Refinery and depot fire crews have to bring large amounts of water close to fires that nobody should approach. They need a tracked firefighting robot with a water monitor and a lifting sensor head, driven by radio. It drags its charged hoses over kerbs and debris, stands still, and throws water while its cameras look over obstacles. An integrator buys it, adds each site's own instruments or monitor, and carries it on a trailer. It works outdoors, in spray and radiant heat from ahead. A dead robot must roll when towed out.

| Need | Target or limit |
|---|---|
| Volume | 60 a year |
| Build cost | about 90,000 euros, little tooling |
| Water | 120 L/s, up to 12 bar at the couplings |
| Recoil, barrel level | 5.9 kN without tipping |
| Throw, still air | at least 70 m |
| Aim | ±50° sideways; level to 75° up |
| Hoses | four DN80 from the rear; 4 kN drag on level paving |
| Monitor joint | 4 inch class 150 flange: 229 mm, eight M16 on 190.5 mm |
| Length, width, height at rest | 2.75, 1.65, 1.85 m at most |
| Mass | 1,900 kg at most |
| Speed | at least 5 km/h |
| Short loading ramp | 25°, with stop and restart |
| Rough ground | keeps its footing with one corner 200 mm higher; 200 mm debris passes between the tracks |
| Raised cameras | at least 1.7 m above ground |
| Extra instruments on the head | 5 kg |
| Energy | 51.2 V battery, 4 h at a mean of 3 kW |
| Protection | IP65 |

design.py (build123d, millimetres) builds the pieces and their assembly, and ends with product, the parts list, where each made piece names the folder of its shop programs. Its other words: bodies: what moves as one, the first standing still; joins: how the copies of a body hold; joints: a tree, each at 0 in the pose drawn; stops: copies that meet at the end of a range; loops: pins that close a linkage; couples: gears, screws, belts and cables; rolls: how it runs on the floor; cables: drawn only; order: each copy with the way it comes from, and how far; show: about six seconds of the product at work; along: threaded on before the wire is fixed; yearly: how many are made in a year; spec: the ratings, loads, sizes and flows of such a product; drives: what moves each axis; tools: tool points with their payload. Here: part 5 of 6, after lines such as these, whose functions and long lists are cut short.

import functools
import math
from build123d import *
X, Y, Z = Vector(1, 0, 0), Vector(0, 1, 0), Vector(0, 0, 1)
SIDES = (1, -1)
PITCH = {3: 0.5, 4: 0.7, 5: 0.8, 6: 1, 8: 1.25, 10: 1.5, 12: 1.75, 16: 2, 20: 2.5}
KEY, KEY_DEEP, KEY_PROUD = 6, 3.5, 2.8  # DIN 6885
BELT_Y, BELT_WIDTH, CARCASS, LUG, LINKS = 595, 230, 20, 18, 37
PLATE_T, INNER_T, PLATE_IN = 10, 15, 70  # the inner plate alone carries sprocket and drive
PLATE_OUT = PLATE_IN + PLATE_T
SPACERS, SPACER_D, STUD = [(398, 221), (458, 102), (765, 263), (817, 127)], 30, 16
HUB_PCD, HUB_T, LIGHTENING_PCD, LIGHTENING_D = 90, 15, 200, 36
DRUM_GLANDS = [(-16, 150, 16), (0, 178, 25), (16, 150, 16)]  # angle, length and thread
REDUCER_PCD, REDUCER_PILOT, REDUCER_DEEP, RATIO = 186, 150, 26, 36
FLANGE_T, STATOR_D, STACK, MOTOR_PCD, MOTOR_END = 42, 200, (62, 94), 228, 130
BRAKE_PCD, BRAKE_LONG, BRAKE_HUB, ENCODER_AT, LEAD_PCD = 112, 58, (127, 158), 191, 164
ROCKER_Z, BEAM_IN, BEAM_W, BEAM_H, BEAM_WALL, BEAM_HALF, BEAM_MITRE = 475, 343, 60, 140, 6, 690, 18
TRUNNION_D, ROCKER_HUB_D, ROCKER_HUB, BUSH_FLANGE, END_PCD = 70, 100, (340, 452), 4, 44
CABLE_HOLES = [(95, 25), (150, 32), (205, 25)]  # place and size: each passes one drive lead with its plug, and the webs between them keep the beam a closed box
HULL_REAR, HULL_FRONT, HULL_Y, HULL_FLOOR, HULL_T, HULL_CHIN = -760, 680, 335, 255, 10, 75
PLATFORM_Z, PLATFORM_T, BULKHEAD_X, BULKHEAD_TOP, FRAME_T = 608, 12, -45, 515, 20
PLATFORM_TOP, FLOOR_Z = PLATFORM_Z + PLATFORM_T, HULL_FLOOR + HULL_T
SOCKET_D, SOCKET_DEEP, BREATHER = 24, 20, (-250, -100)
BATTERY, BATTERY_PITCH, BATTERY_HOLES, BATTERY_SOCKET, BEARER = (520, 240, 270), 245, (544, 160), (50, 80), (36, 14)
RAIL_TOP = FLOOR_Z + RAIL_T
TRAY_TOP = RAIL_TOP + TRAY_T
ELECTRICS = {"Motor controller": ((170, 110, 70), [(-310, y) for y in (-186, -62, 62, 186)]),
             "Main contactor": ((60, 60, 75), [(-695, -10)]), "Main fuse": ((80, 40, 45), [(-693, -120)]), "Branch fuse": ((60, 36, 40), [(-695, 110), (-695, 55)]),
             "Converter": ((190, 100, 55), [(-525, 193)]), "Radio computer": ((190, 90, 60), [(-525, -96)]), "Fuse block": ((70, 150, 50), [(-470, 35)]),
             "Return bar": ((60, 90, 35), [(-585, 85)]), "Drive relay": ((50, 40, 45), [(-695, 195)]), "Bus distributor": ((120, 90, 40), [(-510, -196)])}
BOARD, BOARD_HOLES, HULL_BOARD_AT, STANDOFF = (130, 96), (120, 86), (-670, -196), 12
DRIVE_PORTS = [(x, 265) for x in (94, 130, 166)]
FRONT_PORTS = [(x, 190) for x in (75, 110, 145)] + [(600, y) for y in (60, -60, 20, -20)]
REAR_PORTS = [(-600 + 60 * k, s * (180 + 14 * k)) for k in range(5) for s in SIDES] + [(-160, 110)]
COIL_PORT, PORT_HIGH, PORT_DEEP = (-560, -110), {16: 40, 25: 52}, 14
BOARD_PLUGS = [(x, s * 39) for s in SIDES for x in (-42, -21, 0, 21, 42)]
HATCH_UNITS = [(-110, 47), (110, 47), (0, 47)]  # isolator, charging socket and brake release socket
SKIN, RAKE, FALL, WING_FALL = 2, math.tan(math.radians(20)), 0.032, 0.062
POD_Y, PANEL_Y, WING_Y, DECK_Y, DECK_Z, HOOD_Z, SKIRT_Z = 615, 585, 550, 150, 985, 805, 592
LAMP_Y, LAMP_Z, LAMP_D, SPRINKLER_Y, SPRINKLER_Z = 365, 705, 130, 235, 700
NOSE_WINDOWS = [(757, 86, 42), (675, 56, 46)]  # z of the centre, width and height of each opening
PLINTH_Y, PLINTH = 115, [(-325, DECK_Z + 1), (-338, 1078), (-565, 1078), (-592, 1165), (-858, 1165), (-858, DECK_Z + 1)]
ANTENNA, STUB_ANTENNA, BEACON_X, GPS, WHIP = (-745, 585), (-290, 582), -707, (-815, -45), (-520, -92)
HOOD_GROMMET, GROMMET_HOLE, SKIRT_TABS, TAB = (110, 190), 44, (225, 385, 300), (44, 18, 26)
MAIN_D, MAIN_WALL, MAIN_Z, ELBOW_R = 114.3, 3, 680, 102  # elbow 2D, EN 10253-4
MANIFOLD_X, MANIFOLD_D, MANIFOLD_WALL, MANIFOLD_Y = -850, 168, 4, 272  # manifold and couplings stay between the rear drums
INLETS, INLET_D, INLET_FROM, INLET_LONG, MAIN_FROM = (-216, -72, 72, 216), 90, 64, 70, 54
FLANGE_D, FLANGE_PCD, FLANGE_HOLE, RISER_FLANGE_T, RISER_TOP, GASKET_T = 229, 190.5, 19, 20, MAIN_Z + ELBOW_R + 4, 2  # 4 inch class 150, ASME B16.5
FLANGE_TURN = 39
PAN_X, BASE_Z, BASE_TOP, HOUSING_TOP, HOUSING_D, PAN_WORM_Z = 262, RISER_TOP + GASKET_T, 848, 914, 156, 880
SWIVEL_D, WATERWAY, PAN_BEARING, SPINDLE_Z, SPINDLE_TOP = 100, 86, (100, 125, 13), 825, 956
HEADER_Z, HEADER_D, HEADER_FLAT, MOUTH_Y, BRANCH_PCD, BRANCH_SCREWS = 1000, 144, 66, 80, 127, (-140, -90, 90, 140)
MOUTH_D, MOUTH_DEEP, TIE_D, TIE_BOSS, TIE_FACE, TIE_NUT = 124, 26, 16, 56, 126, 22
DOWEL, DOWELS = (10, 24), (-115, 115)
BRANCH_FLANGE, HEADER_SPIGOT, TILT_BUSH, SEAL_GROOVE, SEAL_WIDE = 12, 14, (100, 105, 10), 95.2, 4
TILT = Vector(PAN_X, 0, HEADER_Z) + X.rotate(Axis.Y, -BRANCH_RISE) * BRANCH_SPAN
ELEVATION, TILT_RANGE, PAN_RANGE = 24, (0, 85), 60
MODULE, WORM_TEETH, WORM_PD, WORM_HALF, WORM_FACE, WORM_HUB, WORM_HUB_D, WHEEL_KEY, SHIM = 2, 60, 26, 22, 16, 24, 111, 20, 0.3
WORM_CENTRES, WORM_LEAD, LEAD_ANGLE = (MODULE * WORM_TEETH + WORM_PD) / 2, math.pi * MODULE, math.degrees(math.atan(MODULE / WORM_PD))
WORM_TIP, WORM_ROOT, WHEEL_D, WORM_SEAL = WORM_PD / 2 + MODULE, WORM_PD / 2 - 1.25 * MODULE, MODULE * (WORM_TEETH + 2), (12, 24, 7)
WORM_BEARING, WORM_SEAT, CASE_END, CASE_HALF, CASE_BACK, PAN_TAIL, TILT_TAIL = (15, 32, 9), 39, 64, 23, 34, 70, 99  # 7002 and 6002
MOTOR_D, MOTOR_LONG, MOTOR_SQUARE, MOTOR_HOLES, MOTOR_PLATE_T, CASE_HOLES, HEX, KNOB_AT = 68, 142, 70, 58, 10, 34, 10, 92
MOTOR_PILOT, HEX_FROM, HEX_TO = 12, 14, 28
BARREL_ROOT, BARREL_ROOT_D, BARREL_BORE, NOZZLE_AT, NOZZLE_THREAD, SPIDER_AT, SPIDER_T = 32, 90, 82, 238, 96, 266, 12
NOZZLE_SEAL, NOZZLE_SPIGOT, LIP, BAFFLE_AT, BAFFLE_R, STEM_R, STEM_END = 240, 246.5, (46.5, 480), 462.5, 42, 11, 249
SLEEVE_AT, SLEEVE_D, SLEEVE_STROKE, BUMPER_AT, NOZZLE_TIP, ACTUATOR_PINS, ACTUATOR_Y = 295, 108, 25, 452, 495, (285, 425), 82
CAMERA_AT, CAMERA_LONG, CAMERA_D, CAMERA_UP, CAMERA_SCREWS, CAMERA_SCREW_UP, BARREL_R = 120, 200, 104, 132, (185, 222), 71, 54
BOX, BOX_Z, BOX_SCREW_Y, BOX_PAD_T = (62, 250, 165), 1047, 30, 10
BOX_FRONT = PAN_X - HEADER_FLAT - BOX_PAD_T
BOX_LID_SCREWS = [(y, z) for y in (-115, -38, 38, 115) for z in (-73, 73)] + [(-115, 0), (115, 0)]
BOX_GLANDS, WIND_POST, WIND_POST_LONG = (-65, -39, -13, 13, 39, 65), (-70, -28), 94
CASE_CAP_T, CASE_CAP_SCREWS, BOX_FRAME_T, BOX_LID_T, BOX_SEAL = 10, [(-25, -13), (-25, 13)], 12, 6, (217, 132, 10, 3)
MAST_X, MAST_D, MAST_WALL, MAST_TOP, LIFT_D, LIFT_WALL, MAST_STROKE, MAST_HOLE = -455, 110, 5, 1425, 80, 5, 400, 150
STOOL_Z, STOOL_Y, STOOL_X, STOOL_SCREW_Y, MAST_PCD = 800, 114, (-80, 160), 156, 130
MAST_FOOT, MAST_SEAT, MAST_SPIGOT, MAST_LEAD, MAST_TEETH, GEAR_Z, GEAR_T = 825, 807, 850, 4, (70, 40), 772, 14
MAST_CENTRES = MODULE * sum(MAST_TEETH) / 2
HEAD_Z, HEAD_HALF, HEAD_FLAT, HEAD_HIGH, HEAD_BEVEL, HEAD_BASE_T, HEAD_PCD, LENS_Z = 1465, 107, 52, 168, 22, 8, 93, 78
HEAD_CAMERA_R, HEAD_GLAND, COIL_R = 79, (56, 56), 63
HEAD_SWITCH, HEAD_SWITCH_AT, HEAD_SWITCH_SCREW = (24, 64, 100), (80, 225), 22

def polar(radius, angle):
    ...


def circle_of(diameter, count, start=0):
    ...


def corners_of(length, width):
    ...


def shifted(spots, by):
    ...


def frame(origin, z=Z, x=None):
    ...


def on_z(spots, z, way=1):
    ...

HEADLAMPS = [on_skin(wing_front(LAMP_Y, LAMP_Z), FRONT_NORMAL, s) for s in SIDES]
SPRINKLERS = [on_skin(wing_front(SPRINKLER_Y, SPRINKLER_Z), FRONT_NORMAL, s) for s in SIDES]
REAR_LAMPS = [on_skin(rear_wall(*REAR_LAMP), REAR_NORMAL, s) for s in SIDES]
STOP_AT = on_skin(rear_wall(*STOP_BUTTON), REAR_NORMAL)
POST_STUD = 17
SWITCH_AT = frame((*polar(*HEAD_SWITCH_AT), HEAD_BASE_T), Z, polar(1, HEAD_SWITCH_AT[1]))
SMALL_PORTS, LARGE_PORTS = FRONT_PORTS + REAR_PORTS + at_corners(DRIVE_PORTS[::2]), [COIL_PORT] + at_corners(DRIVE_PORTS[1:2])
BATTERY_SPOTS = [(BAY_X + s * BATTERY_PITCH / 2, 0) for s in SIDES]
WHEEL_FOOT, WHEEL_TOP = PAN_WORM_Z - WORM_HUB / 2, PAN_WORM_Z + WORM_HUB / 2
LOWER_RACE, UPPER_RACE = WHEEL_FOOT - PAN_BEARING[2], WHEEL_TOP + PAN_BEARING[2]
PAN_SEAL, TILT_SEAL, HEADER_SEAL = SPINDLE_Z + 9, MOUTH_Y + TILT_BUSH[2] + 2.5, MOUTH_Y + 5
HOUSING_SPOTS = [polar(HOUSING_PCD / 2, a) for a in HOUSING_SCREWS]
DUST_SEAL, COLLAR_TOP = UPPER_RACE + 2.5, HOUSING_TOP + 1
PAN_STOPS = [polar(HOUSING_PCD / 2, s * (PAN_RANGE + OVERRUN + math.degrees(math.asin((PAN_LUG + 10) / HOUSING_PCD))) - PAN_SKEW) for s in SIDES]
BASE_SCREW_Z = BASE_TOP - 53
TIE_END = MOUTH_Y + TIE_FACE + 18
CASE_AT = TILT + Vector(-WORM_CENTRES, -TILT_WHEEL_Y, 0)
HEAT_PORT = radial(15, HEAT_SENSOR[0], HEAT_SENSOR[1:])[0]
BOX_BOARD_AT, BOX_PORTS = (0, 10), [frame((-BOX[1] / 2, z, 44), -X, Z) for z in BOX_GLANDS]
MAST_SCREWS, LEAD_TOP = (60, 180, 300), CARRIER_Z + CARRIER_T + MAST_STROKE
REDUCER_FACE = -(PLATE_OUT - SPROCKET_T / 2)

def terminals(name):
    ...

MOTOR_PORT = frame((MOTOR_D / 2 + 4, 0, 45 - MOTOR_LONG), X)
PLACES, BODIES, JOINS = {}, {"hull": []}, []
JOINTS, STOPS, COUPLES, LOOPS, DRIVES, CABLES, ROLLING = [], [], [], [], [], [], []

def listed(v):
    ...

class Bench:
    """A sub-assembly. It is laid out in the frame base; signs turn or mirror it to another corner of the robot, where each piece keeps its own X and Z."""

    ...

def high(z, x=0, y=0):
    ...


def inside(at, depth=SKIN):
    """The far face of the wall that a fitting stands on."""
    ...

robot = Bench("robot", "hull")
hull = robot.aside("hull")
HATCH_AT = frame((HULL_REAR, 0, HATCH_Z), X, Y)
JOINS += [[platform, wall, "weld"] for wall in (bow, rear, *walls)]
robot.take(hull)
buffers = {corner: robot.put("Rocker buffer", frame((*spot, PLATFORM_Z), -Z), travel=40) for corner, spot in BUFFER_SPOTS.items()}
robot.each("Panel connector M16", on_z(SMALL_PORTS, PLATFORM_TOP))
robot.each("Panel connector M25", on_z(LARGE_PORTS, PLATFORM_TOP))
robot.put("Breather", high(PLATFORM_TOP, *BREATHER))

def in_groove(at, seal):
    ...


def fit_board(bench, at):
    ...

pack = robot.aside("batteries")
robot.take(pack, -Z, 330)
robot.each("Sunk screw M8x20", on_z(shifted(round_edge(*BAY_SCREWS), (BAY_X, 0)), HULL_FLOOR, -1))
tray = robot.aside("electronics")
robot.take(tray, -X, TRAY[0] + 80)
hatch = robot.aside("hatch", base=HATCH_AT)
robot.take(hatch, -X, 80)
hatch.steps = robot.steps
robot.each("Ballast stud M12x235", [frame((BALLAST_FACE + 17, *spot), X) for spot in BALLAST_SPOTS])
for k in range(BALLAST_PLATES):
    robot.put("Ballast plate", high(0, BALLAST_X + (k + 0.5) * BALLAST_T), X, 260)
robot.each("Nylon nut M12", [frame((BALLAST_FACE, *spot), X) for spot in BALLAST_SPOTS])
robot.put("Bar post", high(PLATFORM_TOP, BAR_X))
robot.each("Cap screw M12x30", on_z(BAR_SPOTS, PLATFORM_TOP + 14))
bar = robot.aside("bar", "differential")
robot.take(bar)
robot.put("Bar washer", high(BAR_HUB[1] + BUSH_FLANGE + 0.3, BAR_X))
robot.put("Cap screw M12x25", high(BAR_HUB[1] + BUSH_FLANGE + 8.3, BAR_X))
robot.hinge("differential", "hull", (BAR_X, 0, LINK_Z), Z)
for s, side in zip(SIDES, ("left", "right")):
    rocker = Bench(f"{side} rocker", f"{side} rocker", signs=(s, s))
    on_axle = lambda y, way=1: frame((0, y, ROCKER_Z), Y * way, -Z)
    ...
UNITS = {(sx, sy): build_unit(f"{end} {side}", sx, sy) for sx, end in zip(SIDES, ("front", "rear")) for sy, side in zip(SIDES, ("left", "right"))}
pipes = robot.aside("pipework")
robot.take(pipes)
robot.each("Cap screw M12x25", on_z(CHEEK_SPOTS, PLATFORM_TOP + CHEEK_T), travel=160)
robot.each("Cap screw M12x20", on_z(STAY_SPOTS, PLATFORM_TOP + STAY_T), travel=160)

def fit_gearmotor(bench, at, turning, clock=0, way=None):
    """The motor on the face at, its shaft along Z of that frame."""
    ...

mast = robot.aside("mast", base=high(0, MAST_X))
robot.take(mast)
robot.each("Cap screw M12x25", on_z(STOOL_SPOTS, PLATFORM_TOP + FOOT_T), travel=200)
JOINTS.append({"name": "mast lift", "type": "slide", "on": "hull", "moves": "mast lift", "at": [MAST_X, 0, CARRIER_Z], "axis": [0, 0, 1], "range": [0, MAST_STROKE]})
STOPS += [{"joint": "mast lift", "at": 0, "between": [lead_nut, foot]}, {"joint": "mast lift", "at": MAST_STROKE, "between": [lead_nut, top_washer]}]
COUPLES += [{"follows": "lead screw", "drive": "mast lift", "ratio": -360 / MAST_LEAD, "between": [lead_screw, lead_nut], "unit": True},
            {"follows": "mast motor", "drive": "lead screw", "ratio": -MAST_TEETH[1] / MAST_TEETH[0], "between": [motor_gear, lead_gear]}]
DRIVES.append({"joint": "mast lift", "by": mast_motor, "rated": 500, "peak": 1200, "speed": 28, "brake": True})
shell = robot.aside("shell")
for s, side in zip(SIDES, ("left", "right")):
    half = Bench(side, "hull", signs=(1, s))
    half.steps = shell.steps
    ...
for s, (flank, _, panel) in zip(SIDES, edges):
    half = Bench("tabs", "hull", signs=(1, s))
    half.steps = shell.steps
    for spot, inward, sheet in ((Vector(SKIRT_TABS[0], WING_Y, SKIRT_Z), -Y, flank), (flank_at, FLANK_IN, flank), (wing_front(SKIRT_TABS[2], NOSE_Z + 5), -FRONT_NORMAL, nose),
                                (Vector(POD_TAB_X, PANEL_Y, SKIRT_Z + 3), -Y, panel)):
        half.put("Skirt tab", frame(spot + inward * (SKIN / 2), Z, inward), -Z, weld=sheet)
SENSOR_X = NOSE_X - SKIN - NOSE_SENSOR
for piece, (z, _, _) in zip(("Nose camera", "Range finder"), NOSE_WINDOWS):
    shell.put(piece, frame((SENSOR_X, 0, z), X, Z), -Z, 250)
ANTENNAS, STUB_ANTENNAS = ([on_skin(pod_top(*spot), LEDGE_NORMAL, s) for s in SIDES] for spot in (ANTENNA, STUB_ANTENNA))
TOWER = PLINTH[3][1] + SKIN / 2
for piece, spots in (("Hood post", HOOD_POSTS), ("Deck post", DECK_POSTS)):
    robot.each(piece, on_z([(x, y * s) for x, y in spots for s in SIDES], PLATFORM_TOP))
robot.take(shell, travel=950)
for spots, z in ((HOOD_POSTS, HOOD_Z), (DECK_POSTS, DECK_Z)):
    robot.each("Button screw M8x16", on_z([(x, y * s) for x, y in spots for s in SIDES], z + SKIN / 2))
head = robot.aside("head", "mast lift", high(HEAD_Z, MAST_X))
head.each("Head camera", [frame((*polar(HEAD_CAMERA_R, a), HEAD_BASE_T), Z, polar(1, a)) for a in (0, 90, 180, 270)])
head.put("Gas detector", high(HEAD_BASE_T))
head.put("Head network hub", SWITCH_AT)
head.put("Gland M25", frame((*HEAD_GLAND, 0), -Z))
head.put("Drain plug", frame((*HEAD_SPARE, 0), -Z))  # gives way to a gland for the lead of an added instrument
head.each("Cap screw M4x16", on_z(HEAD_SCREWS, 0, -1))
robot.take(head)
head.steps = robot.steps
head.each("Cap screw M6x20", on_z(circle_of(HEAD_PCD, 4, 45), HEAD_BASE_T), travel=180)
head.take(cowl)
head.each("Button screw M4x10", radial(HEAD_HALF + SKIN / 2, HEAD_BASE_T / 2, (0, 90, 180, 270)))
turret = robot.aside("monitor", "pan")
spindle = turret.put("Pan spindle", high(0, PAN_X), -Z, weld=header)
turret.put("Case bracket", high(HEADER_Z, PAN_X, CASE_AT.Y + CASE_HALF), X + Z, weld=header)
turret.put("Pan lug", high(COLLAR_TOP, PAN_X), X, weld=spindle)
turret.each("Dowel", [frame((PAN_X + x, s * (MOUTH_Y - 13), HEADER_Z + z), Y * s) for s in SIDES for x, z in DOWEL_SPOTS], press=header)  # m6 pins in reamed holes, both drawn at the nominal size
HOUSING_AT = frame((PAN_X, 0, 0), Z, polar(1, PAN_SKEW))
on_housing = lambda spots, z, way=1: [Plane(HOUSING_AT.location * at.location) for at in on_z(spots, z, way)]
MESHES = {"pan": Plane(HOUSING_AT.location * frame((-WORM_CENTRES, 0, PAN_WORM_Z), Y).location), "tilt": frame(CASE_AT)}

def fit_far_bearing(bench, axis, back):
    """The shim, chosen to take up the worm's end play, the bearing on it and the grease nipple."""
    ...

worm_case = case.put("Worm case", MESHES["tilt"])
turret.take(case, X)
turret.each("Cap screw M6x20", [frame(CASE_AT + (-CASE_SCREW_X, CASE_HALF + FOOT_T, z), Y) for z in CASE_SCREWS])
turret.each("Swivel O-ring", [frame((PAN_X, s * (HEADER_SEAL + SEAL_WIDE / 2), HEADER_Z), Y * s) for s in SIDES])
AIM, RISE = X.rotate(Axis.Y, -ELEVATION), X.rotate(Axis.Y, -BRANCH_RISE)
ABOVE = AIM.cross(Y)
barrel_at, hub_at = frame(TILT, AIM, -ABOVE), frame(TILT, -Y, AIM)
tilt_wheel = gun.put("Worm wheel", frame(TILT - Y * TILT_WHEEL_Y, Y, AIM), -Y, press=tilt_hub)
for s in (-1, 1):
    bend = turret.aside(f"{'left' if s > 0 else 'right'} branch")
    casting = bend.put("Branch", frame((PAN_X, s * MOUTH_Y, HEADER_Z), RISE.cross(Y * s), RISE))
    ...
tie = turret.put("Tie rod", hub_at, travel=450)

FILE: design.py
for s in SIDES:
    boss = frame(TILT + Y * s * (MOUTH_Y + TIE_FACE), Y * s)
    turret.put("Bonded seal M16", boss)
    turret.put("Cap nut", boss.offset(1.5), glue=tie)  # thread lock; drawn up to 15 N m, which seats the seal and leaves the hub its end play

def fit_worm(axis, tail, on, wheel, housing):
    """Worm, near bearing, motor plate, seal and hand knob of one axis."""
    mesh, turning = MESHES[axis], f"{axis} worm"
    bench = turret.aside(axis, on)
    bench.steps = turret.steps
    screw = bench.place(f"{axis.title()} worm", mesh, turning)
    bench.step([screw], -mesh.z_dir, tail + KNOB_AT + 30, lead=round(WORM_LEAD, 4), at=listed(mesh.origin))
    face = mesh.offset(-tail - MOTOR_PLATE_T)
    bench.bearing(7002, face.offset(MOTOR_PILOT), -mesh.z_dir, turning, on, screw)
    bench.put("Motor plate", face, -mesh.z_dir)
    bench.each("Sunk screw M5x20", [inside(Plane(face.location * Location(p)), 0) for p in corners_of(CASE_HOLES, CASE_HOLES)])
    bench.put("Worm seal", mesh.offset(CASE_END - WORM_SEAL[2]), press=housing)
    if axis == "tilt":
        cap = mesh.offset(CASE_END)
        bench.put("Case cap", cap)
        bench.each("Cap screw M5x20", [Plane(cap.location * Location((*p, CASE_CAP_T))) for p in CASE_CAP_SCREWS])
    bench.put("Hand knob", mesh.offset(KNOB_AT), body=turning)
    bench.put("Set screw M5x8", frame(mesh.from_local_coords((14, 0, KNOB_AT + 6)), mesh.x_dir), travel=40, body=turning)
    bench.hinge(turning, on, mesh.origin, mesh.z_dir)
    COUPLES.append({"follows": turning, "drive": axis, "ratio": WORM_TEETH, "between": [screw, wheel]})
    return face


turret.hinge("pan", "hull", (PAN_X, 0, PAN_WORM_Z), Z, range=[-PAN_RANGE, PAN_RANGE])
turret.hinge("tilt", "pan", TILT, -Y, range=[end - ELEVATION for end in TILT_RANGE])  # the controller keeps this range by the motor's absolute encoder, and the lugs stop the hand knob
tilt_face = fit_worm("tilt", TILT_TAIL, "pan", tilt_wheel, worm_case)
DRIVES.append({"joint": "tilt", "by": fit_gearmotor(turret, tilt_face, "tilt worm"), "rated": 150, "peak": 300, "speed": 10, "brake": True})
swivel = turret.aside("swivel", "hull")
pan_housing = swivel.put("Pan housing", HOUSING_AT)
fit_far_bearing(swivel, "pan", CASE_HALF)
swivel.each("Cap screw M6x10", on_housing(PAN_STOPS, HOUSING_TOP))
turret.put("Dust O-ring", high(DUST_SEAL + SEAL_WIDE / 2, PAN_X), -Z)
turret.take(swivel, -Z)
upper_race = turret.bearing("SX011820", high(WHEEL_TOP, PAN_X), -Z, "pan", "hull", spindle)
turret.each("Bearing spacer", on_housing([(0, 0)], WHEEL_TOP, -1), travel=150, body="hull", glue=pan_housing)
turret.put("Key 20", frame((PAN_X + SWIVEL_D / 2 - KEY_DEEP, 0, PAN_WORM_Z), X, Z), [X * 6, Z * -120], press=spindle)
pan_wheel = turret.put("Worm wheel", high(PAN_WORM_Z, PAN_X), -Z, press=spindle)
turret.each("Bearing spacer", on_housing([(0, 0)], WHEEL_FOOT), -Z, 150, "hull", glue=pan_housing)
turret.bearing("SX011820", high(LOWER_RACE, PAN_X), -Z, "pan", "hull", spindle)
JOINS.append([upper_race[1], pan_housing, "glue"])  # retaining compound, as on the spacers
turret.put("Circlip 100", high(LOWER_RACE - 3, PAN_X), -Z, snap=spindle)
turret.put("Swivel O-ring", high(PAN_SEAL + SEAL_WIDE / 2, PAN_X), -Z)
turret.put("Monitor base", HOUSING_AT, -Z, body="hull")
turret.each("Cap screw M6x70", on_housing(HOUSING_SPOTS, BASE_SCREW_Z, -1), body="hull")
pan_face = fit_worm("pan", PAN_TAIL, "hull", pan_wheel, pan_housing)
FLANGE_BOLTS = shifted(circle_of(FLANGE_PCD, 8, FLANGE_TURN), (PAN_X, 0))
robot.each("Flange stud M16x60", on_z(FLANGE_BOLTS, RISER_TOP - RISER_FLANGE_T + 60))
robot.put("Flange gasket", high(RISER_TOP, PAN_X))
robot.take(turret)
for x, y in FLANGE_BOLTS:  # a socket passes the neck; the two nuts under the pan worm take a ring spanner
    outward = Vector(x - PAN_X, y).normalized() + Vector(x - CASE_AT.X, y - CASE_AT.Y).normalized()
    robot.put("Nut M16", high(BASE_Z + RISER_FLANGE_T, x, y), [Z * 19, outward.normalized() * 140])
DRIVES.append({"joint": "pan", "by": fit_gearmotor(robot, pan_face, "pan worm", way=[pan_face.z_dir * -30, X * -25, Z * 400]), "rated": 150, "peak": 300, "speed": 24, "brake": True})

fittings = Bench("fittings", "pan")
fittings.steps = robot.steps
POST_AT = MESHES["tilt"].offset(CASE_END + CASE_CAP_T).location * Location(WIND_POST)
fittings.put("Wind post", Plane(POST_AT))
fittings.put("Nylon nut M12", inside(Plane(POST_AT), CASE_CAP_T), travel=25)
fittings.put("Wind sensor", Plane(POST_AT).offset(WIND_POST_LONG))
heat_at = Plane(POST_AT * HEAT_PORT.location)
fittings.put("Heat sensor", heat_at, travel=40)
box = fittings.aside("box", base=frame((BOX_FRONT, 0, BOX_Z), -X, -Y))
box_shell = box.put("Monitor box")
box.put("Box frame", high(BOX[0]), weld=box_shell)
box.each("Weld standoff", on_z(shifted(corners_of(*BOARD_HOLES), BOX_BOARD_AT), SKIN), weld=box_shell)
box.each("Gland M16", BOX_PORTS)
for at in BOX_PORTS:
    box.put("Panel nut M16", inside(at), [X * 30, Y * -at.origin.Y, Z * 100])
fittings.put("Box pad", frame((BOX_FRONT + BOX_PAD_T, 0, HEADER_Z), -X, -Y))
fittings.take(box, -X, 100)
box.steps = robot.steps
for piece, z in (("Bonded seal M8", SKIN), ("Cap screw M8x25", SKIN + 1)):
    box.each(piece, on_z([(s * BOX_SCREW_Y, HEADER_Z - BOX_Z) for s in SIDES], z), travel=130)
fit_board(box, high(0, *BOX_BOARD_AT))
lid, lid_at = box.aside("lid"), frame((0, 0, BOX[0] + BOX_FRAME_T), -Z)
lid.put("Box lid", lid_at)
lid.put("Box seal", in_groove(lid_at, BOX_SEAL))
box.take(lid, travel=40)
box.each("Button screw M4x12", on_z(BOX_LID_SCREWS, BOX[0] + BOX_FRAME_T + BOX_LID_T), travel=40)

nozzle = Bench("nozzle", "tilt", barrel_at)
nozzle_body = nozzle.put("Nozzle body")
nozzle.put("Nozzle spider", high(SPIDER_AT), -Z)
nozzle.put("Nozzle baffle", travel=260)
nozzle.put("Nylon nut M12", frame((0, 0, SPIDER_AT), -Z))
pattern = nozzle.put("Pattern sleeve", travel=220, body="pattern")
nozzle.put("Nozzle bumper", high(BUMPER_AT), body="pattern", glue=pattern)
actuator = nozzle.unit({"Nozzle actuator": "tilt", "Nozzle actuator rod": "pattern"}, high(ACTUATOR_PINS[0], 0, ACTUATOR_Y), Y)
nozzle.put("Cap screw M6x50", frame((0, ACTUATOR_Y + 20, ACTUATOR_PINS[0]), Y))
nozzle.put("Cap screw M6x35", frame((0, ACTUATOR_Y + 14, ACTUATOR_PINS[1]), Y), body="pattern")
robot.put("Swivel O-ring", barrel_at.offset(NOZZLE_SEAL + SEAL_WIDE / 2), body="tilt")
robot.take(nozzle, AIM)
camera_at = frame(TILT + AIM * CAMERA_AT + ABOVE * CAMERA_UP, AIM, ABOVE)
camera = [robot.place("Barrel camera", camera_at, "tilt"), robot.place("Barrel camera window", camera_at.offset(CAMERA_LONG - 18), "tilt")]
robot.step(camera, ABOVE, 100)
robot.each("Cap screw M5x12", [frame(TILT + AIM * z + ABOVE * CAMERA_SCREW_UP + Y * s * 23, Y * s) for z in CAMERA_SCREWS for s in SIDES], body="tilt")
JOINTS.append({"name": "pattern", "type": "slide", "on": "tilt", "moves": "pattern", "at": listed(TILT + AIM * SLEEVE_AT), "axis": listed(AIM), "range": [0, SLEEVE_STROKE]})
STOPS += [{"joint": "pattern", "at": 0, "between": [pattern, nozzle_body]}, {"joint": "pattern", "at": SLEEVE_STROKE, "between": actuator[::-1]}]
DRIVES.append({"joint": "pattern", "by": actuator, "rated": 1000, "peak": 1500, "speed": 5})


# ---- Cables
def cable(d, *stops, finish="black rubber", sweep=None):
    """Each stop is a body and the corners of the run on it; every corner is rounded as far as its neighbours let it."""
    bodies, points = zip(*[(body, Vector(p)) for body, *spots in stops for p in spots])
    legs = [b - a for a, b in zip(points, points[1:])]
    ways = [leg.normalized() for leg in legs]
    turns = [0, *[math.tan(math.radians(a.get_angle(b)) / 2) for a, b in zip(ways, ways[1:])], 0]
    room = [leg.length / (a + b + 1e-9) for leg, a, b in zip(legs, turns, turns[1:])]
    through = [(bodies[0], points[0], ways[0])]
    for k in range(1, len(legs)):
        back = min(room[k - 1], room[k], sweep or 4 * d) * turns[k]
        through += [(bodies[k], points[k] - ways[k - 1] * back, ways[k - 1]), (bodies[k], points[k] + ways[k] * back, ways[k])]
    through.append((bodies[-1], points[-1], ways[-1]))
    through = [b for a, b in zip([None] + through, through) if not a or (b[1] - a[1]).length > 0.5]
    CABLES.append({"d": d, "finish": finish, "through": [[body, listed(p), listed(way)] for body, p, way in through]})


def terminal(name, k, unit=0):
    (_, _, tall), spots = ELECTRICS[name]
    return Vector(*shifted(terminals(name), spots[unit])[k], TRAY_TOP + tall)


def plug(k):
    return Vector(*shifted(BOARD_PLUGS, HULL_BOARD_AT)[k], TRAY_TOP + STANDOFF + 1.6)


def level(p, z):
    return Vector(*tuple(p)[:2], z)


def arch(d, a, b, z=440, **words):
    """An arch between two terminals on the tray."""
    a, b = Vector(a), Vector(b)
    cable(d, ("hull", a, level(a, z), level(b, z), b), **words)


def to_port(d, source, port):
    """From a terminal on the tray, over bulkhead and batteries, to a socket in the platform."""
    z = min(PLATFORM_TOP - PORT_DEEP - 3.2 * d, 578)
    lane = [(BULKHEAD_X - 90, port[1], z)] * (port[0] > BULKHEAD_X)
    cable(d, ("hull", source, level(source, z), *lane, (*port, z), (*port, PLATFORM_TOP - PORT_DEEP)))


def feed(d, source, port, first, *onward, **words):
    """The lead to a socket, and the lead that goes on from its plug."""
    to_port(d, source, port)
    cable(d, ("hull", (*port, PLATFORM_TOP + PORT_HIGH[25 if port in LARGE_PORTS else 16]), *first), *onward, **words)


# Battery leads: each hangs in a loop behind the bulkhead, which lets the battery plate down by its 330 or the hatch out by 300
RED, SOCKET_Z = "red rubber", RAIL_TOP + BATTERY[2]
CONTROL, CONTACTOR, FUSE, BRANCH_FUSE, CONVERTER, COMPUTER, FUSE_BLOCK, RETURN_BAR, RELAY, DISTRIBUTOR = ELECTRICS
ISOLATOR, CHARGER, RELEASE = (HATCH_AT.from_local_coords((*spot, 20)) for spot in HATCH_UNITS)
for k, (x, _) in enumerate(BATTERY_SPOTS):
    for s in SIDES:
        socket, y = Vector(x - BATTERY_SOCKET[1] - 14, s * BATTERY_SOCKET[0], SOCKET_Z), s * (85 - 35 * k)
        loop = [socket, socket - X * 40, (socket.X - 90, y, SOCKET_Z), (-68, y, SOCKET_Z), (-68, y, 300), (-178, y, 300), (-178, y, 520)]
        end = terminal(RETURN_BAR, 1 + 3 * k) if s > 0 else ISOLATOR + (0, 14 * k - 7, 6)
        cable(14, ("hull", *loop, *([level(end, 520)] if s > 0 else [(-520, end.Y, 520), end + X * 90]), end), **({} if s > 0 else {"finish": RED}))
for d, start, end, words in ((18, ISOLATOR - Z * 6, terminal(FUSE, 0), {"finish": RED}), (8, CHARGER - Z * 6, terminal(BRANCH_FUSE, 0), {"finish": RED}), (8, CHARGER + Z * 6, terminal(RETURN_BAR, 4), {})):
    cable(d, ("hull", start, start + X * 330, start + (330, -math.copysign(115, start.Y), 0), start + (200, -math.copysign(115, start.Y), 0), level(end, start.Z), end), **words)

# Wiring of the tray
arch(18, terminal(FUSE, 1), terminal(CONTACTOR, 1), finish=RED)
arch(18, terminal(CONTACTOR, 0), terminal(FUSE_BLOCK, 4), finish=RED)
for unit, way in enumerate((3, 0, 2, 5)):
    arch(11, terminal(FUSE_BLOCK, way), terminal(CONTROL, 3, unit), 425, finish=RED)
    arch(11, terminal(RETURN_BAR, way), terminal(CONTROL, 5, unit), 410)
    arch(6, terminal(CONTROL, 4, unit - 1) if unit else terminal(COMPUTER, 2), terminal(CONTROL, 4, unit), 395)
    cable(6, ("hull", RELEASE, RELEASE + X * 60, (-620, 14 * unit, 560), (-500, 14 * unit, 400), (-380, 14 * unit, 500), level(terminal(CONTROL, 0, unit), 500), terminal(CONTROL, 0, unit)))
for unit in (0, 1):
    arch(8, terminal(FUSE, 1), terminal(BRANCH_FUSE, 1, unit), 400 + 10 * unit, finish=RED)
arch(8, terminal(BRANCH_FUSE, 0, 1), terminal(CONVERTER, 12), 400, finish=RED)
arch(8, terminal(RETURN_BAR, 1), terminal(CONVERTER, 9), 400)
arch(8, terminal(CONVERTER, 13), terminal(RELAY, 0), 400, finish=RED)
arch(8, terminal(RELAY, 1), terminal(DISTRIBUTOR, 5), 450, finish=RED)
arch(8, terminal(CONVERTER, 10), terminal(DISTRIBUTOR, 4), 430)
arch(6, terminal(CONVERTER, 6), terminal(COMPUTER, 8), 410)
arch(7, terminal(CONVERTER, 14), plug(0), 420)
arch(6, terminal(COMPUTER, 14), plug(1), 395)
arch(6, plug(2), terminal(DISTRIBUTOR, 3), 380)
COILS = terminal(CONTACTOR, 1) + (16, 20, -8), terminal(RELAY, 1) + (11, -14, -8)
arch(6, plug(4), COILS[0], 405)
arch(6, *COILS, 395)

# Brake, power and encoder lead of each track drive: from the platform along the rocker beam, then in a slack loop to the drum
for (sx, sy), (unit, drive, glands) in UNITS.items():
    controller, beam_y = {(1, -1): 0, (-1, -1): 1, (-1, 1): 2, (1, 1): 3}[sx, sy], BEAM_IN + BEAM_W / 2
    inward = [[(*polar(64, DRUM_GLANDS[0][0]), DRUM_GLANDS[0][1])], [(LEAD_PCD / 2, 0, DRUM_GLANDS[1][1]), (LEAD_PCD / 2, 0, STACK[1] + 12)],
              [(*polar(116, DRUM_GLANDS[2][0]), DRUM_GLANDS[2][1]), (80, 8, ENCODER_AT + 5), (46, 0, ENCODER_AT + 5)]]
    for k, (d, (x, y), (hole_x, _), gland) in enumerate(zip((8, 14, 8), DRIVE_PORTS, CABLE_HOLES, glands)):
        z, crest = ROCKER_Z + 30 * (k - 1), PLATFORM_TOP + PORT_HIGH[25] + 46
        out = lambda far: drive.point(gland.from_local_coords((0, 0, far)))
        if sx > 0:
            loop = [(780 + 35 * k, beam_y, z), (780 + 35 * k, beam_y, 365), (580, 353 + 18 * k, 365), (580, 353 + 18 * k, 262 - 45 * k)]
        else:
            loop = [(775 + 25 * (2 - k), beam_y, z), (790 + 25 * (2 - k), beam_y, 640)]
        crown = [] if sx > 0 else [level(out(110), 640)]
        feed(d, terminal(CONTROL, k, controller), (sx * x, sy * y), [unit.point((x, y, crest))],
             (f"{unit.name.split()[1]} rocker", *[unit.point(p) for p in ((hole_x, y + 90, crest), (hole_x, beam_y, ROCKER_Z + BEAM_H / 2), (hole_x, beam_y, z), (BEAM_HALF + 30, beam_y, z), *loop)]),
             (unit.body, *crown, out(80), out(24), out(-9), *[drive.point(p) for p in inward[k]]), sweep=75)

# Lamps, sensors, aerials and stop button in the shell
behind = lambda at, deep: at.origin - at.z_dir * deep
for s, lamp, port, socket in zip(SIDES, HEADLAMPS, FRONT_PORTS[3:5], (5, 6)):
    feed(7, plug(socket), port, [(*port, LAMP_Z), (700, s * 110, LAMP_Z), behind(lamp, 125), behind(lamp, 60)])
for (z, _, _), port, socket in zip(NOSE_WINDOWS, FRONT_PORTS[5:], (0, 1)):
    feed(7, terminal(COMPUTER, socket), port, [(*port, max(z, 700)), (760, 0, z), (SENSOR_X, 0, z)])
for k, s in enumerate(SIDES):
    lamp, rod_aerial, stub = REAR_LAMPS[k], ANTENNAS[k], STUB_ANTENNAS[k]
    feed(7, plug(7), REAR_PORTS[2 + k], [(*REAR_PORTS[2 + k], 840), behind(lamp, 110), behind(lamp, 14)])
    to_port(6, terminal(COMPUTER, 12 + k), REAR_PORTS[2 + k])
    for at, port, socket in ((rod_aerial, REAR_PORTS[6 + k], 3 + k), (stub, REAR_PORTS[8 + k], 6 + k)):
        feed(6, terminal(COMPUTER, socket), port, [(*port, 860), behind(at, 60) - Y * (60 * s), behind(at, 60), behind(at, 14)])
feed(7, plug(8), REAR_PORTS[0], [(*REAR_PORTS[0], 850), (BEACON_X, 0, 930), (BEACON_X, 0, TOWER - 14)])
feed(7, plug(3), REAR_PORTS[5], [(*REAR_PORTS[5], 860), behind(STOP_AT, 110), behind(STOP_AT, 45)])
for spot, top, port, socket in ((GPS, TOWER, REAR_PORTS[4], 9), (WHIP, PLINTH[1][1] + SKIN / 2, REAR_PORTS[1], 10)):
    feed(5, terminal(COMPUTER, socket), port, [(*port, 880), (spot[0] + 120, 110, 900), (*spot, 935), (*spot, top - 14)] if spot is GPS else [(*port, 860), (*spot, 935), (*spot, top - 14)])

# Mast motor, the coiled lead to the hub in the head, and from there to the four cameras and the gas detector
MOTOR_PLUG = MOTOR_PORT.offset(-10).origin
mast_plug = Vector(MAST_X + MAST_CENTRES + MOTOR_PLUG.X, 0, STOOL_Z - MOTOR_PLUG.Z)
feed(8, terminal(DISTRIBUTOR, 2), REAR_PORTS[10], [(*REAR_PORTS[10], mast_plug.Z), (REAR_PORTS[10][0], 0, mast_plug.Z), mast_plug])
RISES, z = [14] + [2.8] * 21 + [4] * 18 + [5.3] * 18 + [18, 40], PLINTH[1][1] + 8
coil = [(MAST_X + (p := polar(COIL_R / math.cos(math.radians(30)), 45 + 60 * (k + 1)))[0], p[1], z := z + rise) for k, rise in enumerate(RISES)]
riser_spot, head_spot = shifted([polar(COIL_R + 5, 52), HEAD_GLAND], (MAST_X, 0))
hub_port = lambda k: head.point(SWITCH_AT.from_local_coords((4, 10 * k - 25, HEAD_SWITCH[2])))
feed(10, terminal(COMPUTER, 5), COIL_PORT, [(*COIL_PORT, 850), (MAST_X - 110, 90, 870), (MAST_X + 10, 110, 890), (*riser_spot, 935), (*riser_spot, PLINTH[1][1] + 8), *coil[:-1], (*head_spot, z)],
     ("mast lift", (*head_spot, HEAD_Z - 24), (*head_spot, HEAD_Z + 12), (*head_spot, HEAD_Z + 172), level(hub_port(2), HEAD_Z + 172), hub_port(2)), sweep=COIL_R)
for k, angles in ((0, [180]), (1, [150, 90]), (4, [300, 0]), (5, [270])):
    spots = [head.point((*polar(HEAD_CAMERA_R, a), 128 + 10 * len(angles))) for a in angles]
    cable(5, ("mast lift", hub_port(k), level(hub_port(k), spots[0].Z), *spots, level(spots[-1], HEAD_Z + HEAD_BASE_T + LENS_Z + 14)))
cable(5, ("mast lift", hub_port(3), level(hub_port(3), HEAD_Z + 140), head.point((*polar(18, HEAD_SWITCH_AT[1]), 140))))


# Monitor: the bus to its box, and from there to the tilt motor, nozzle and sensors; the camera's Ethernet lead passes through the box
def in_box(port, socket):
    """From a plug on the board to the tip of a gland."""
    spot, at = shifted(BOARD_PLUGS, BOX_BOARD_AT)[socket], BOX_PORTS[port]
    return [box.point(p) for p in ((*spot, STANDOFF + 1.6), (*spot, at.origin.Z), behind(at, 32), behind(at, 9), behind(at, -24))]


def on_barrel(along, up=0, y=0):
    return TILT + AIM * along + ABOVE * up + Y * y


def through_grommet(k):
    x, y = HOOD_GROMMET[0] + 9 * (k - 1), HOOD_GROMMET[1]
    return [(*FRONT_PORTS[k], 690), (x, y, 760), (x, y, HOOD_Z + 10)]


def to_box(k, way_in):
    """A slack loop in the well gives the pan its whole range."""
    return [*through_grommet(k), through_grommet(k)[-1][:2] + (850 - 10 * k,), (300 + 14 * k, 255, 830), (300 + 14 * k, 275, 945)], ("pan", way_in[0] + Y * (125 + 14 * k), *way_in)


feed(8, terminal(DISTRIBUTOR, 0), FRONT_PORTS[0], *to_box(0, in_box(0, 0)[::-1]), sweep=55)
entry, leaving = ([box.point(behind(BOX_PORTS[k], deep)) for deep in (-24, 9, 60)] for k in (1, 4))
feed(8, terminal(COMPUTER, 11), FRONT_PORTS[1], *to_box(1, entry), ("pan", *leaving[::-1], leaving[0] + Y * 60, (230, 130, 1200), (330, 40, 1185)),
     ("tilt", on_barrel(CAMERA_AT - 85, CAMERA_UP), on_barrel(CAMERA_AT - 14, CAMERA_UP)), sweep=55)
pan_plug, tilt_plug = pan_face.from_local_coords(MOTOR_PLUG), tilt_face.from_local_coords(MOTOR_PLUG)
feed(8, terminal(DISTRIBUTOR, 1), FRONT_PORTS[2], [*through_grommet(2), through_grommet(2)[-1][:2] + (850,), (260, 215, 820), (440, 130, 812), (480, -60, 812), (400, -200, 870), pan_plug + pan_face.x_dir * 90, pan_plug], sweep=60)
port = in_box(2, 1)
cable(8, ("pan", *port, port[-1] + Y * 95, (235, 240, 925), (400, 95, 925), (425, -10, 1020), (520, -53, 985), tilt_plug + X * 125, tilt_plug), sweep=60)
port = in_box(3, 9)
cable(8, ("pan", *port, port[-1] + Y * 75, (290, 150, 1130), (400, -20, 1200), (480, -120, 1215), (560, -120, 1175)),
      ("tilt", (625, -80, 1055), (760, -10, 1015), (870, 45, 1085), on_barrel(460, -45, ACTUATOR_Y + 25), on_barrel(405, -34, ACTUATOR_Y), on_barrel(385, -34, ACTUATOR_Y)), sweep=220)
port, vane = in_box(5, 2), Plane(POST_AT).from_local_coords((-22, -4, WIND_POST_LONG))
probe = [heat_at.from_local_coords((-19, 0, along)) for along in (76, 56)]
cable(6, ("pan", *port, port[-1] + Y * 55, (142, 204, 1152), (165, probe[0].Y, 1140), level(probe[0], 1150), probe[0]), sweep=45)
cable(6, ("pan", probe[1], probe[1] - Z * 28, level(vane, probe[1].Z - 20), vane))

# Hoses from the manifold to the two spray nozzles, which run whenever the monitor does; the clips of hoses and cables are left out
for s, at in zip(SIDES, SPRINKLERS):
    barb = MANIFOLD_Y + 19
    cable(14, ("hull", *[(x, s * y, z) for x, y, z in ((MANIFOLD_X + 36, barb, MAIN_Z), (-700, barb, MAIN_Z), (-560, 470, 740), (-100, 470, 740), (400, 470, 772), (560, 250, 772))], behind(at, 120), behind(at, 20)), sweep=70)

YELLOW, GREY, HULL_GREY, BLACK = "#e3cb00 paint", "#9ba1a9 paint", "#767b86 paint", "#17181b paint"
SHEET, MILD, S355, C45, STAINLESS, ALLOY, BRONZE = "steel DC01", "mild steel S235", "structural steel S355", "steel C45", "stainless steel 304", "aluminium 6061-T6", "phosphor bronze"
MADE = {  # material and finish of each piece that the shop makes
    (SHEET, YELLOW): ["Pod side left", "Pod side right", "Pod roof left", "Pod roof right", "Pod front left", "Pod front right", "Wing side left", "Wing side right", "Pod sill", "Pod slope", "Wing slope",
                      "Wing wall", "Wing deck", "Well wall", "Hood", "Nose", "Rear panel", "Nose bracket", "Window bezel", "Skirt tab", "Rocker cover", "Head half", "Head cap", "Monitor box"],
    (SHEET, GREY): ["Pod panel left", "Pod panel right", "Pod ledge", "Wing bevel", "Centre deck", "Plinth top", "Plinth side"],
    (MILD, YELLOW): ["Body rail", "Box frame", "Case cap"],
    (MILD, HULL_GREY): ["Hull belly", "Hull bow", "Hull side", "Rear wall", "Bulkhead", "Bay frame", "Battery plate", "Battery bearer", "Blind socket", "Floor rail", "Tray guide", "Tow eye", "Ballast plate", "Mast stool"],
    (MILD, BLACK): ["Keeper", "Mud guard", "Drum", "Drum end", "Motor plate"],
    (MILD, "zinc steel"): ["Tension bar", "Axle sleeve", "Inner sleeve", "Axle end plate", "Bar washer", "Hood post", "Deck post", "Gear sleeve"],
    (S355, BLACK): ["Outer plate", "Inner plate", "Plate spacer", "Tension bracket", "Stop arm", "Stop block", "Rocker beam", "Rocker leg", "Leg boss", "Rocker hub", "Rocker horn", "Differential bar", "Bar hub"],
    (S355, HULL_GREY): ["Rocker axle", "Hull platform"],
    ("ductile iron", BLACK): ["Track wheel"],
    (C45, BLACK): ["Hub plate"],
    (C45, "zinc steel"): ["Road axle", "Idler axle", "Bar post", "Link rod"],
    (C45, "blackened steel"): ["Mast gear", "Mast motor gear"],
    ("wear steel 450 HB", BLACK): ["Sprocket"],
    ("alloy steel 42CrMo4", "zinc steel"): ["Pivot pin"],
    ("alloy steel 42CrMo4", "steel"): ["Motor shaft", "Pan worm", "Tilt worm", "Bearing spacer"],
    (BRONZE, BLACK): ["Mast gland"],
    (BRONZE, "bronze"): ["Pivot bush", "Rocker bush", "Bar bush", "Worm wheel"],
    (STAINLESS, "stainless steel"): ["Water main", "Manifold", "Manifold end", "Inlet stub", "Riser flange", "Riser cheek", "Manifold stay left", "Manifold stay right",
                                     "Pan spindle", "Pan lug", "Tie rod", "Nozzle spider", "Wind post", "Nut carrier", "Lift tube"],
    (STAINLESS, YELLOW): ["Header", "Branch", "Tilt hub", "Barrel", "Cap nut", "Case bracket", "Camera bracket", "Barrel rib", "Tilt lug", "Box pad"],
    (ALLOY, YELLOW): ["Monitor base", "Pan housing", "Worm case", "Head base", "Head flange", "Mast lug", "Box lid"],
    (ALLOY, "#17181b anodised"): ["Drive flange", "Motor housing", "Nozzle body", "Nozzle baffle", "Pattern sleeve", "Mast foot", "Mast tube", "Gear shield", "Lens bezel"],
    (ALLOY, "chrome"): ["Rocker cap"],
    (ALLOY, HULL_GREY): ["Service hatch"],
    (ALLOY, "aluminium"): ["Electronics tray"],
    ("acetal (POM)", "black plastic"): ["Guide ring", "Thrust sleeve"],
    ("rubber EPDM", "black rubber"): ["Nozzle bumper"],
    ("FR4", "green plastic"): ["Controller board"]}


def thread(d, start, end, pitch=None, male=False):
    start, end = ((0, 0, p) if isinstance(p, (int, float)) else p for p in (start, end))
    return {"male": male, "d": d, "pitch": pitch or PITCH[d], "from": listed(start), "to": listed(end)}


def threads_at(spots, d, start, end):
    return [thread(d, (*p, start), (*p, end)) for p in spots]


def bought(name, material, finish, grams=None, *threads):
    return {"bought": name, "material": material, "finish": finish, **({"grams": grams} if grams else {}), **({"threads": list(threads)} if threads else {})}

# Threads between made pieces, or finer than the coarse pitch
THREADS = {"Rocker hub": [thread(ROCKER_HUB_D, ROCKER_HUB[1] - ROCKER_HUB[0], ROCKER_HUB[1] - ROCKER_HUB[0] - 22, 2, True)], "Rocker cap": [thread(ROCKER_HUB_D, -20, -4, 2)],
           "Barrel": [thread(NOZZLE_THREAD, SPIDER_AT - 4, NOZZLE_SPIGOT + 4, 2, True)], "Nozzle body": [thread(NOZZLE_THREAD, NOZZLE_SPIGOT + 1, SPIDER_AT - 3, 2)],
           "Nozzle baffle": [thread(12, STEM_END, SPIDER_AT + 4, male=True)],
           "Tie rod": [thread(TIE_D, s * TIE_END, s * (TIE_END - 24), 1.5, True) for s in SIDES], "Cap nut": [thread(TIE_D, 0, 19, 1.5)],
           "Plate spacer": [thread(STUD, PLATE_OUT + 22, PLATE_IN + 5, male=True)], "Inlet stub": [thread(INLET_D, INLET_LONG, INLET_LONG - 28, 2, True)],
           "Riser flange": threads_at(circle_of(FLANGE_PCD, 8, FLANGE_TURN), 16, 0, RISER_FLANGE_T),
           "Wind post": [thread(12, -CASE_CAP_T - 17, -6, male=True)],
           "Hood post": [thread(12, -POST_STUD, -3, male=True)], "Deck post": [thread(12, -POST_STUD, -3, male=True)], "Blind socket": [thread(12, 0, -SOCKET_DEEP)]}
REDUCER, MOTOR = f"planetary reducer {RATIO}:1, flange output, 900 N m", "frameless brushless motor 200 x 32, 48 V, 3 kW, 3000 rpm, 9.5 N m, Hall sensors"
BRAKE, ENCODER = "spring-applied brake 16 N m, 24 V, 30 W, bore 20, with flange", "magnetic ring encoder 51 x 20 with sealed reading head, 5 V, 20480 counts"
GEARMOTOR, ACTUATOR = "brushless motor with planetary gear head, 24 V, 160 W, 240 rpm, 6.5 N m, with holding brake and its latching hand release, CAN driver and multi-turn absolute encoder, IP67", "electric linear actuator 24 V, 1000 N, 5 mm/s, stroke 25, with potentiometer, IP67"
ROD_END, LEAD_SCREW = "rod end SA20 T/K, ISO 12240-4, male M20 x 1.5", "lead screw Tr20 x 4 with flanged bronze nut, machined ends"
HEADLAMP, CAMERA = "LED headlamp 24 V 18 W, 130 mm, flameproof", "flameproof zoom camera 24 V 8 W with sunshade, IP68"
WORM_THRUST, SLEWING = "angular contact ball bearing 7002-B-2RS, 15 x 32 x 9", "crossed roller bearing SX011820, 100 x 125 x 13, static 42 kN radial, 106 kN axial"
STUD_M16 = thread(16, 0, -14, 1.5, True)
BOUGHT = {
    "Rubber track": bought(f"rubber track {BELT_WIDTH} x 67 x {LINKS}, flame-retardant, steel cords and cores", "rubber", "black rubber", 27000),
    "Rocker buffer": bought("stop buffer 50 x 15, polyurethane 90 Shore A, stud M10 x 12", "TPU", "black rubber", 70, thread(10, 0, -PLATFORM_T, male=True)),
    "Grease nipple": bought("grease nipple M6, DIN 71412 A, straight", "zinc steel", "zinc steel", 3.1, thread(6, -5.5, 0, male=True)),
    "Breather": bought("sintered breather plug M16 x 1.5 with membrane, IP67", "stainless steel", "stainless steel", 30, thread(16, 0, -10, 1.5, True)),
    "Hatch seal": bought("endless O-ring cord 4 mm, 1636 long", "rubber EPDM", "black rubber"),
    "Bay seal": bought("endless O-ring cord 5 mm, 2168 long", "rubber EPDM", "black rubber"),
    "Box seal": bought("endless O-ring cord 3 mm, 681 long", "rubber EPDM", "black rubber"),
    "Reducer housing": bought(REDUCER, "steel", BLACK, 12500),
    "Reducer output": bought(REDUCER, "steel", "blackened steel", 4200, *threads_at(circle_of(HUB_PCD, 6), 12, REDUCER_FACE, REDUCER_FACE + 24)),
    "Reducer input": bought(REDUCER, "steel", "steel", 400),
    "Motor stator": bought(MOTOR, "electrical steel and copper", "copper", 5600),
    "Motor rotor": bought(MOTOR, "steel and magnets", "steel", 2100),
    "Brake": bought(BRAKE, "steel", "zinc steel", 3100, *threads_at([(38, -9), (38, 9)], 3, BRAKE_LONG, BRAKE_LONG - 8)),
    "Brake disc": bought(BRAKE, "steel", "blackened steel", 255),
    "Encoder reader": bought(ENCODER, "aluminium", "black plastic", 20),
    "Encoder ring": bought(ENCODER, "steel", "steel", 120),
    "Key 16": bought("parallel key DIN 6885 A 6 x 6 x 16", "steel C45", "steel"),
    "Key 20": bought("parallel key DIN 6885 A 6 x 6 x 20, stainless", "stainless steel", "stainless steel"),
    "Dowel": {"bought": f"ISO2338 {DOWEL[0]}x{DOWEL[1]}", "finish": "stainless steel"},
    "Shim": bought("shim ring DIN 988 22 x 32 x 0.3", "steel", "steel"),
    "Bearing 6207 inner ring": bought("ball bearing 6207-2RS, 35 x 72 x 17", "bearing steel", "steel", 100),
    "Bearing 6207 outer ring": bought("ball bearing 6207-2RS, 35 x 72 x 17", "bearing steel", "steel", 190),
    "Bearing 6205 inner ring": {"bought": "BEARING 6205"},
    "Bearing 6205 outer ring": {"bought": "BEARING 6205"},
    "Wave washer": {**bought("wave washer for ball bearings 42 x 51 x 0.5, four waves, free height 2, 150 N at 1", "spring steel", "blackened steel"), "flexible": True},
    "Bearing 6002 inner ring": {"bought": "BEARING 6002"},
    "Bearing 6002 outer ring": {"bought": "BEARING 6002"},
    "Bearing 7002 inner ring": bought(WORM_THRUST, "bearing steel", "steel", 10),
    "Bearing 7002 outer ring": bought(WORM_THRUST, "bearing steel", "steel", 20),
    "Bearing SX011820 inner ring": bought(SLEWING, "bearing steel", "steel", 160),
    "Bearing SX011820 outer ring": bought(SLEWING, "bearing steel", "steel", 240),
    "Tilt bush": bought("wrapped composite bush 100 x 105 x 10, bronze backed", "bronze", "bronze"),
    "Circlip 100": bought("retaining ring DIN 471 100 x 3, stainless", "stainless spring steel", "stainless steel"),
    "Circlip 32": bought("bore circlip DIN 472 32 x 1.2, groove 33.7 x 1.3", "spring steel", "blackened steel"),
    "Circlip 20": bought("retaining ring DIN 471 20 x 1.2", "spring steel", "blackened steel"),
    "Drum O-ring": {"bought": "ORING 269x3", "material": "rubber NBR"},
    "Pilot O-ring": {"bought": "ORING 149x3", "material": "rubber NBR"},
    "Dust O-ring": {"bought": "ORING 111x3", "material": "rubber NBR"},
    "Shield O-ring": {"bought": "ORING 123x3", "material": "rubber NBR"},
    "Worm seal": bought("rotary shaft seal DIN 3760 A 12 x 24 x 7", "rubber NBR", "black rubber", 3),
    "Mast wiper": bought("metal-cased rod wiper 80 x 90 x 7", "TPU", "black rubber", 20),
    "Swivel O-ring": {"bought": "ORING 95x3", "material": "rubber NBR"},
    "Bonded seal M16": bought("bonded seal M16, 16.7 x 24 x 1.5, stainless and nitrile", "stainless steel", "stainless steel"),
    "Bonded seal M8": bought("bonded seal M8, 8.7 x 14 x 1, stainless and nitrile", "stainless steel", "stainless steel"),
    "Bonded seal M6": bought("bonded seal M6, 6.7 x 11 x 1, stainless and nitrile", "stainless steel", "stainless steel"),
    "Flange gasket": bought("full-face gasket 4 inch class 150, EPDM with a steel insert, 2.4 thick", "rubber EPDM", "black rubber", 110),
    "Rod end": bought(ROD_END, "steel", "zinc steel", 246, thread(20, -78, -31, 1.5, True)),
    "Rod end ball": bought(ROD_END, "bearing steel", "chrome", 94),
    "Lead screw": bought(LEAD_SCREW, "steel C45", "steel", 1150, thread(5, GEAR_Z, GEAR_Z + 12), thread(5, LEAD_TOP, LEAD_TOP - 12)),
    "Lead nut": bought(LEAD_SCREW, "bronze", "bronze", 300),
    "Gearmotor": bought(GEARMOTOR, "aluminium", BLACK, 2100, thread(16, MOTOR_PORT.origin, MOTOR_PORT.offset(-10).origin, 1.5)),
    "Gearmotor shaft": bought(GEARMOTOR, "steel", "steel", 70, thread(5, HEX_TO - 0.3, HEX_TO - 12)),
    "Hand knob": bought("hand knob 62, bore 12, with set screw hole", "bakelite", "black plastic", 70, thread(5, (14, 0, 6), (6, 0, 6))),
    "Nozzle actuator": bought(ACTUATOR, "aluminium", BLACK, 520),
    "Nozzle actuator rod": bought(ACTUATOR, "stainless steel", "stainless steel", 110),
    "Barrel camera": bought(CAMERA, "aluminium", BLACK, 2400, *[thread(5, (CAMERA_SCREW_UP - CAMERA_UP, s * 20, z - CAMERA_AT), (CAMERA_SCREW_UP - CAMERA_UP, s * 8, z - CAMERA_AT)) for z in CAMERA_SCREWS for s in SIDES]),
    "Barrel camera window": bought(CAMERA, "glass", "clear", 50),
    "Wind sensor": bought("ultrasonic wind sensor 24 V, CAN", "aluminium", BLACK, 380, thread(12, 0, -14, male=True)),
    "Heat sensor": bought("air temperature and radiant heat sensor 24 V, CAN, stud M8", "aluminium", BLACK, 150, thread(8, 0, -11, male=True)),
    "Head camera": bought("infrared camera module 24 V 3 W, Ethernet, IP67", "aluminium", BLACK, 220, *threads_at([(-12, 0), (12, 0)], 4, 0, 10)),
    "Gas detector": bought("six-gas detector with pump and microphone, 24 V 4 W, intrinsically safe", "aluminium", "aluminium", 900, *threads_at([(-20, 0), (20, 0)], 4, 0, 10)),
    "Head network hub": bought("eight-port Ethernet hub 24 V 3 W, power on each port, IP67", "aluminium", "aluminium", 220, *threads_at([(0, s * HEAD_SWITCH_SCREW) for s in SIDES], 4, 0, 10)),
    "Nose camera": bought("driving camera with thermal imager 24 V 6 W, IP67", "aluminium", BLACK, 450, *threads_at([(0, -20), (0, 20)], 4, 0, 10)),
    "Range finder": bought("ultrasonic obstacle sensor 24 V, IP67", "aluminium", BLACK, 250, *threads_at([(0, -20), (0, 20)], 4, 0, 10)),
    "Headlamp": bought(HEADLAMP, "aluminium", "chrome", 750, thread(LAMP_D - 20, 0, -30, 2, True)),
    "Headlamp lens": bought(HEADLAMP, "glass", "clear", 150),
    "Lamp ring nut, thread lock": bought("round nut M110 x 2", "aluminium", "aluminium", None, thread(LAMP_D - 20, 0, 8, 2)),
    "Rear lamp": bought("LED work lamp with rear camera 24 V 12 W, stud M16 x 1.5", "aluminium", BLACK, 700, STUD_M16),
    "Sprinkler": bought("flat fan spray nozzle, bulkhead M16 x 1.5", "brass", "brass", 45, thread(16, 0, -20, 1.5, True)),
    "Beacon": bought("LED warning beacon 24 V 5 W, red, stud M16 x 1.5", "PC", "#8e1220 plastic", 400, STUD_M16),
    "Satellite antenna": bought("GNSS antenna, stud M16 x 1.5", "ASA", "white plastic", 90, STUD_M16),
    "Rod antenna": bought("radio antenna 1.4 GHz, 510 mm, stud M16 x 1.5", "glass fibre", BLACK, 260, STUD_M16),
    "Stub antenna": bought("low-profile antenna 2.4 GHz, stud M16 x 1.5", "ASA", "black plastic", 80, STUD_M16),
    "Whip antenna": bought("whip antenna 433 MHz, stud M8", "stainless steel", BLACK, 25, thread(8, 0, -14, male=True)),
    "Emergency stop button": bought("flameproof emergency stop button, M22 x 1.5, two NC contacts", "PA6", "red plastic", 60, thread(22, 0, -16, 1.5, True)),
    "Battery": bought("LiFePO4 battery module 51.2 V 150 Ah, 7680 Wh, with management board, protection, thermistors, 200 A fuse and two keyed touch-proof plug connectors", "steel", "#2b3f66 paint", 78000),
    "Motor controller": bought("brushless motor controller 48 V, 70 A lasting, 150 A peak, CAN, with brake output", "aluminium", "aluminium", 1900),
    "Main contactor": bought("sealed DC contactor 400 A, coil 24 V, with precharge relay", "PA6", "black plastic", 650),
    "Main fuse": bought("fuse holder with 355 A 80 V fuse", "PA6", "black plastic", 250),
    "Branch fuse": bought("fuse holder with 63 A 80 V fuse", "PA6", "black plastic", 110),
    "Fuse block": bought("covered fuse block with four 100 A 80 V fuses", "PA6", "black plastic", 600),
    "Return bar": bought("covered busbar 400 A with six studs", "PA6", "black plastic", 350),
    "Drive relay": bought("sealed DC relay 70 A, coil 24 V", "PA6", "black plastic", 90),
    "Bus distributor": bought("CAN and 24 V distribution box, keyed sockets, fused 15 A each", "PA6", "black plastic", 350),
    "Converter": bought("isolated DC converter 48 V to 24 V, 40 A, with fused outputs", "aluminium", "aluminium", 1800),
    "Radio computer": bought("control computer with Ethernet switch, data and video radios, 24 V 40 W", "aluminium", BLACK, 1300),
    "Main isolator": bought("flameproof battery isolator switch 400 A, M32 x 1.5", "brass", "red plastic", 600, thread(32, 0, -HULL_T, 1.5, True)),
    "Charging socket": bought("flameproof charging socket 60 V 50 A with cap and interlock, M32 x 1.5", "brass", "nickel", 450, thread(32, 0, -HULL_T, 1.5, True)),
    "Brake release socket": bought("flameproof socket 24 V 10 A with cap and four blocking diodes, M32 x 1.5", "brass", "nickel", 300, thread(32, 0, -HULL_T, 1.5, True)),
    "Panel connector M16": bought("keyed panel connector with plug, signal or coaxial insert, 15 A, M16 x 1.5, IP68", "brass", "nickel", 55, thread(16, 0, -9, 1.5, True)),
    "Panel connector M25": bought("keyed panel connector with plug, power or hybrid insert, 75 A, M25 x 1.5, IP68", "brass", "nickel", 160, thread(25, 0, -9, 1.5, True)),
    "Hose coupling": bought("fire hose coupling DN80 with check valve, M90 x 2", "aluminium", "aluminium", 1300, thread(INLET_D, 0, 25, 2)),
    "Riser elbow": bought("butt-welding elbow 90 degrees, 114.3 x 3, 2D, EN 10253-4", STAINLESS, "stainless steel"),
    "Hose barb": bought("banjo hose barb 10 mm, M16 x 1.5, with sealing rings", "stainless steel", "stainless steel", None, thread(16, 0, -10, 1.5, True)),
    "Drain plug": bought("screw plug M16 x 1.5, with sealing ring", "stainless steel", "stainless steel", None, thread(16, 0, -10, 1.5, True)),
    "Gland M16": bought("brass cable gland M16 x 1.5, cable 5 to 9 mm, flameproof", "brass", "nickel", 35, thread(16, 0, -9, 1.5, True)),
    "Gland M25": bought("brass cable gland M25 x 1.5, cable 10 to 17 mm, flameproof", "brass", "nickel", 70, thread(25, 0, -9, 1.5, True)),
    "Grommet": bought("rubber grommet for a 44 mm hole", "rubber EPDM", "black rubber"),
    **{f"Split grommet {d}": bought(f"split rubber grommet for a {d} mm hole in a {BEAM_WALL} mm wall", "rubber EPDM", "black rubber") for _, d in CABLE_HOLES},
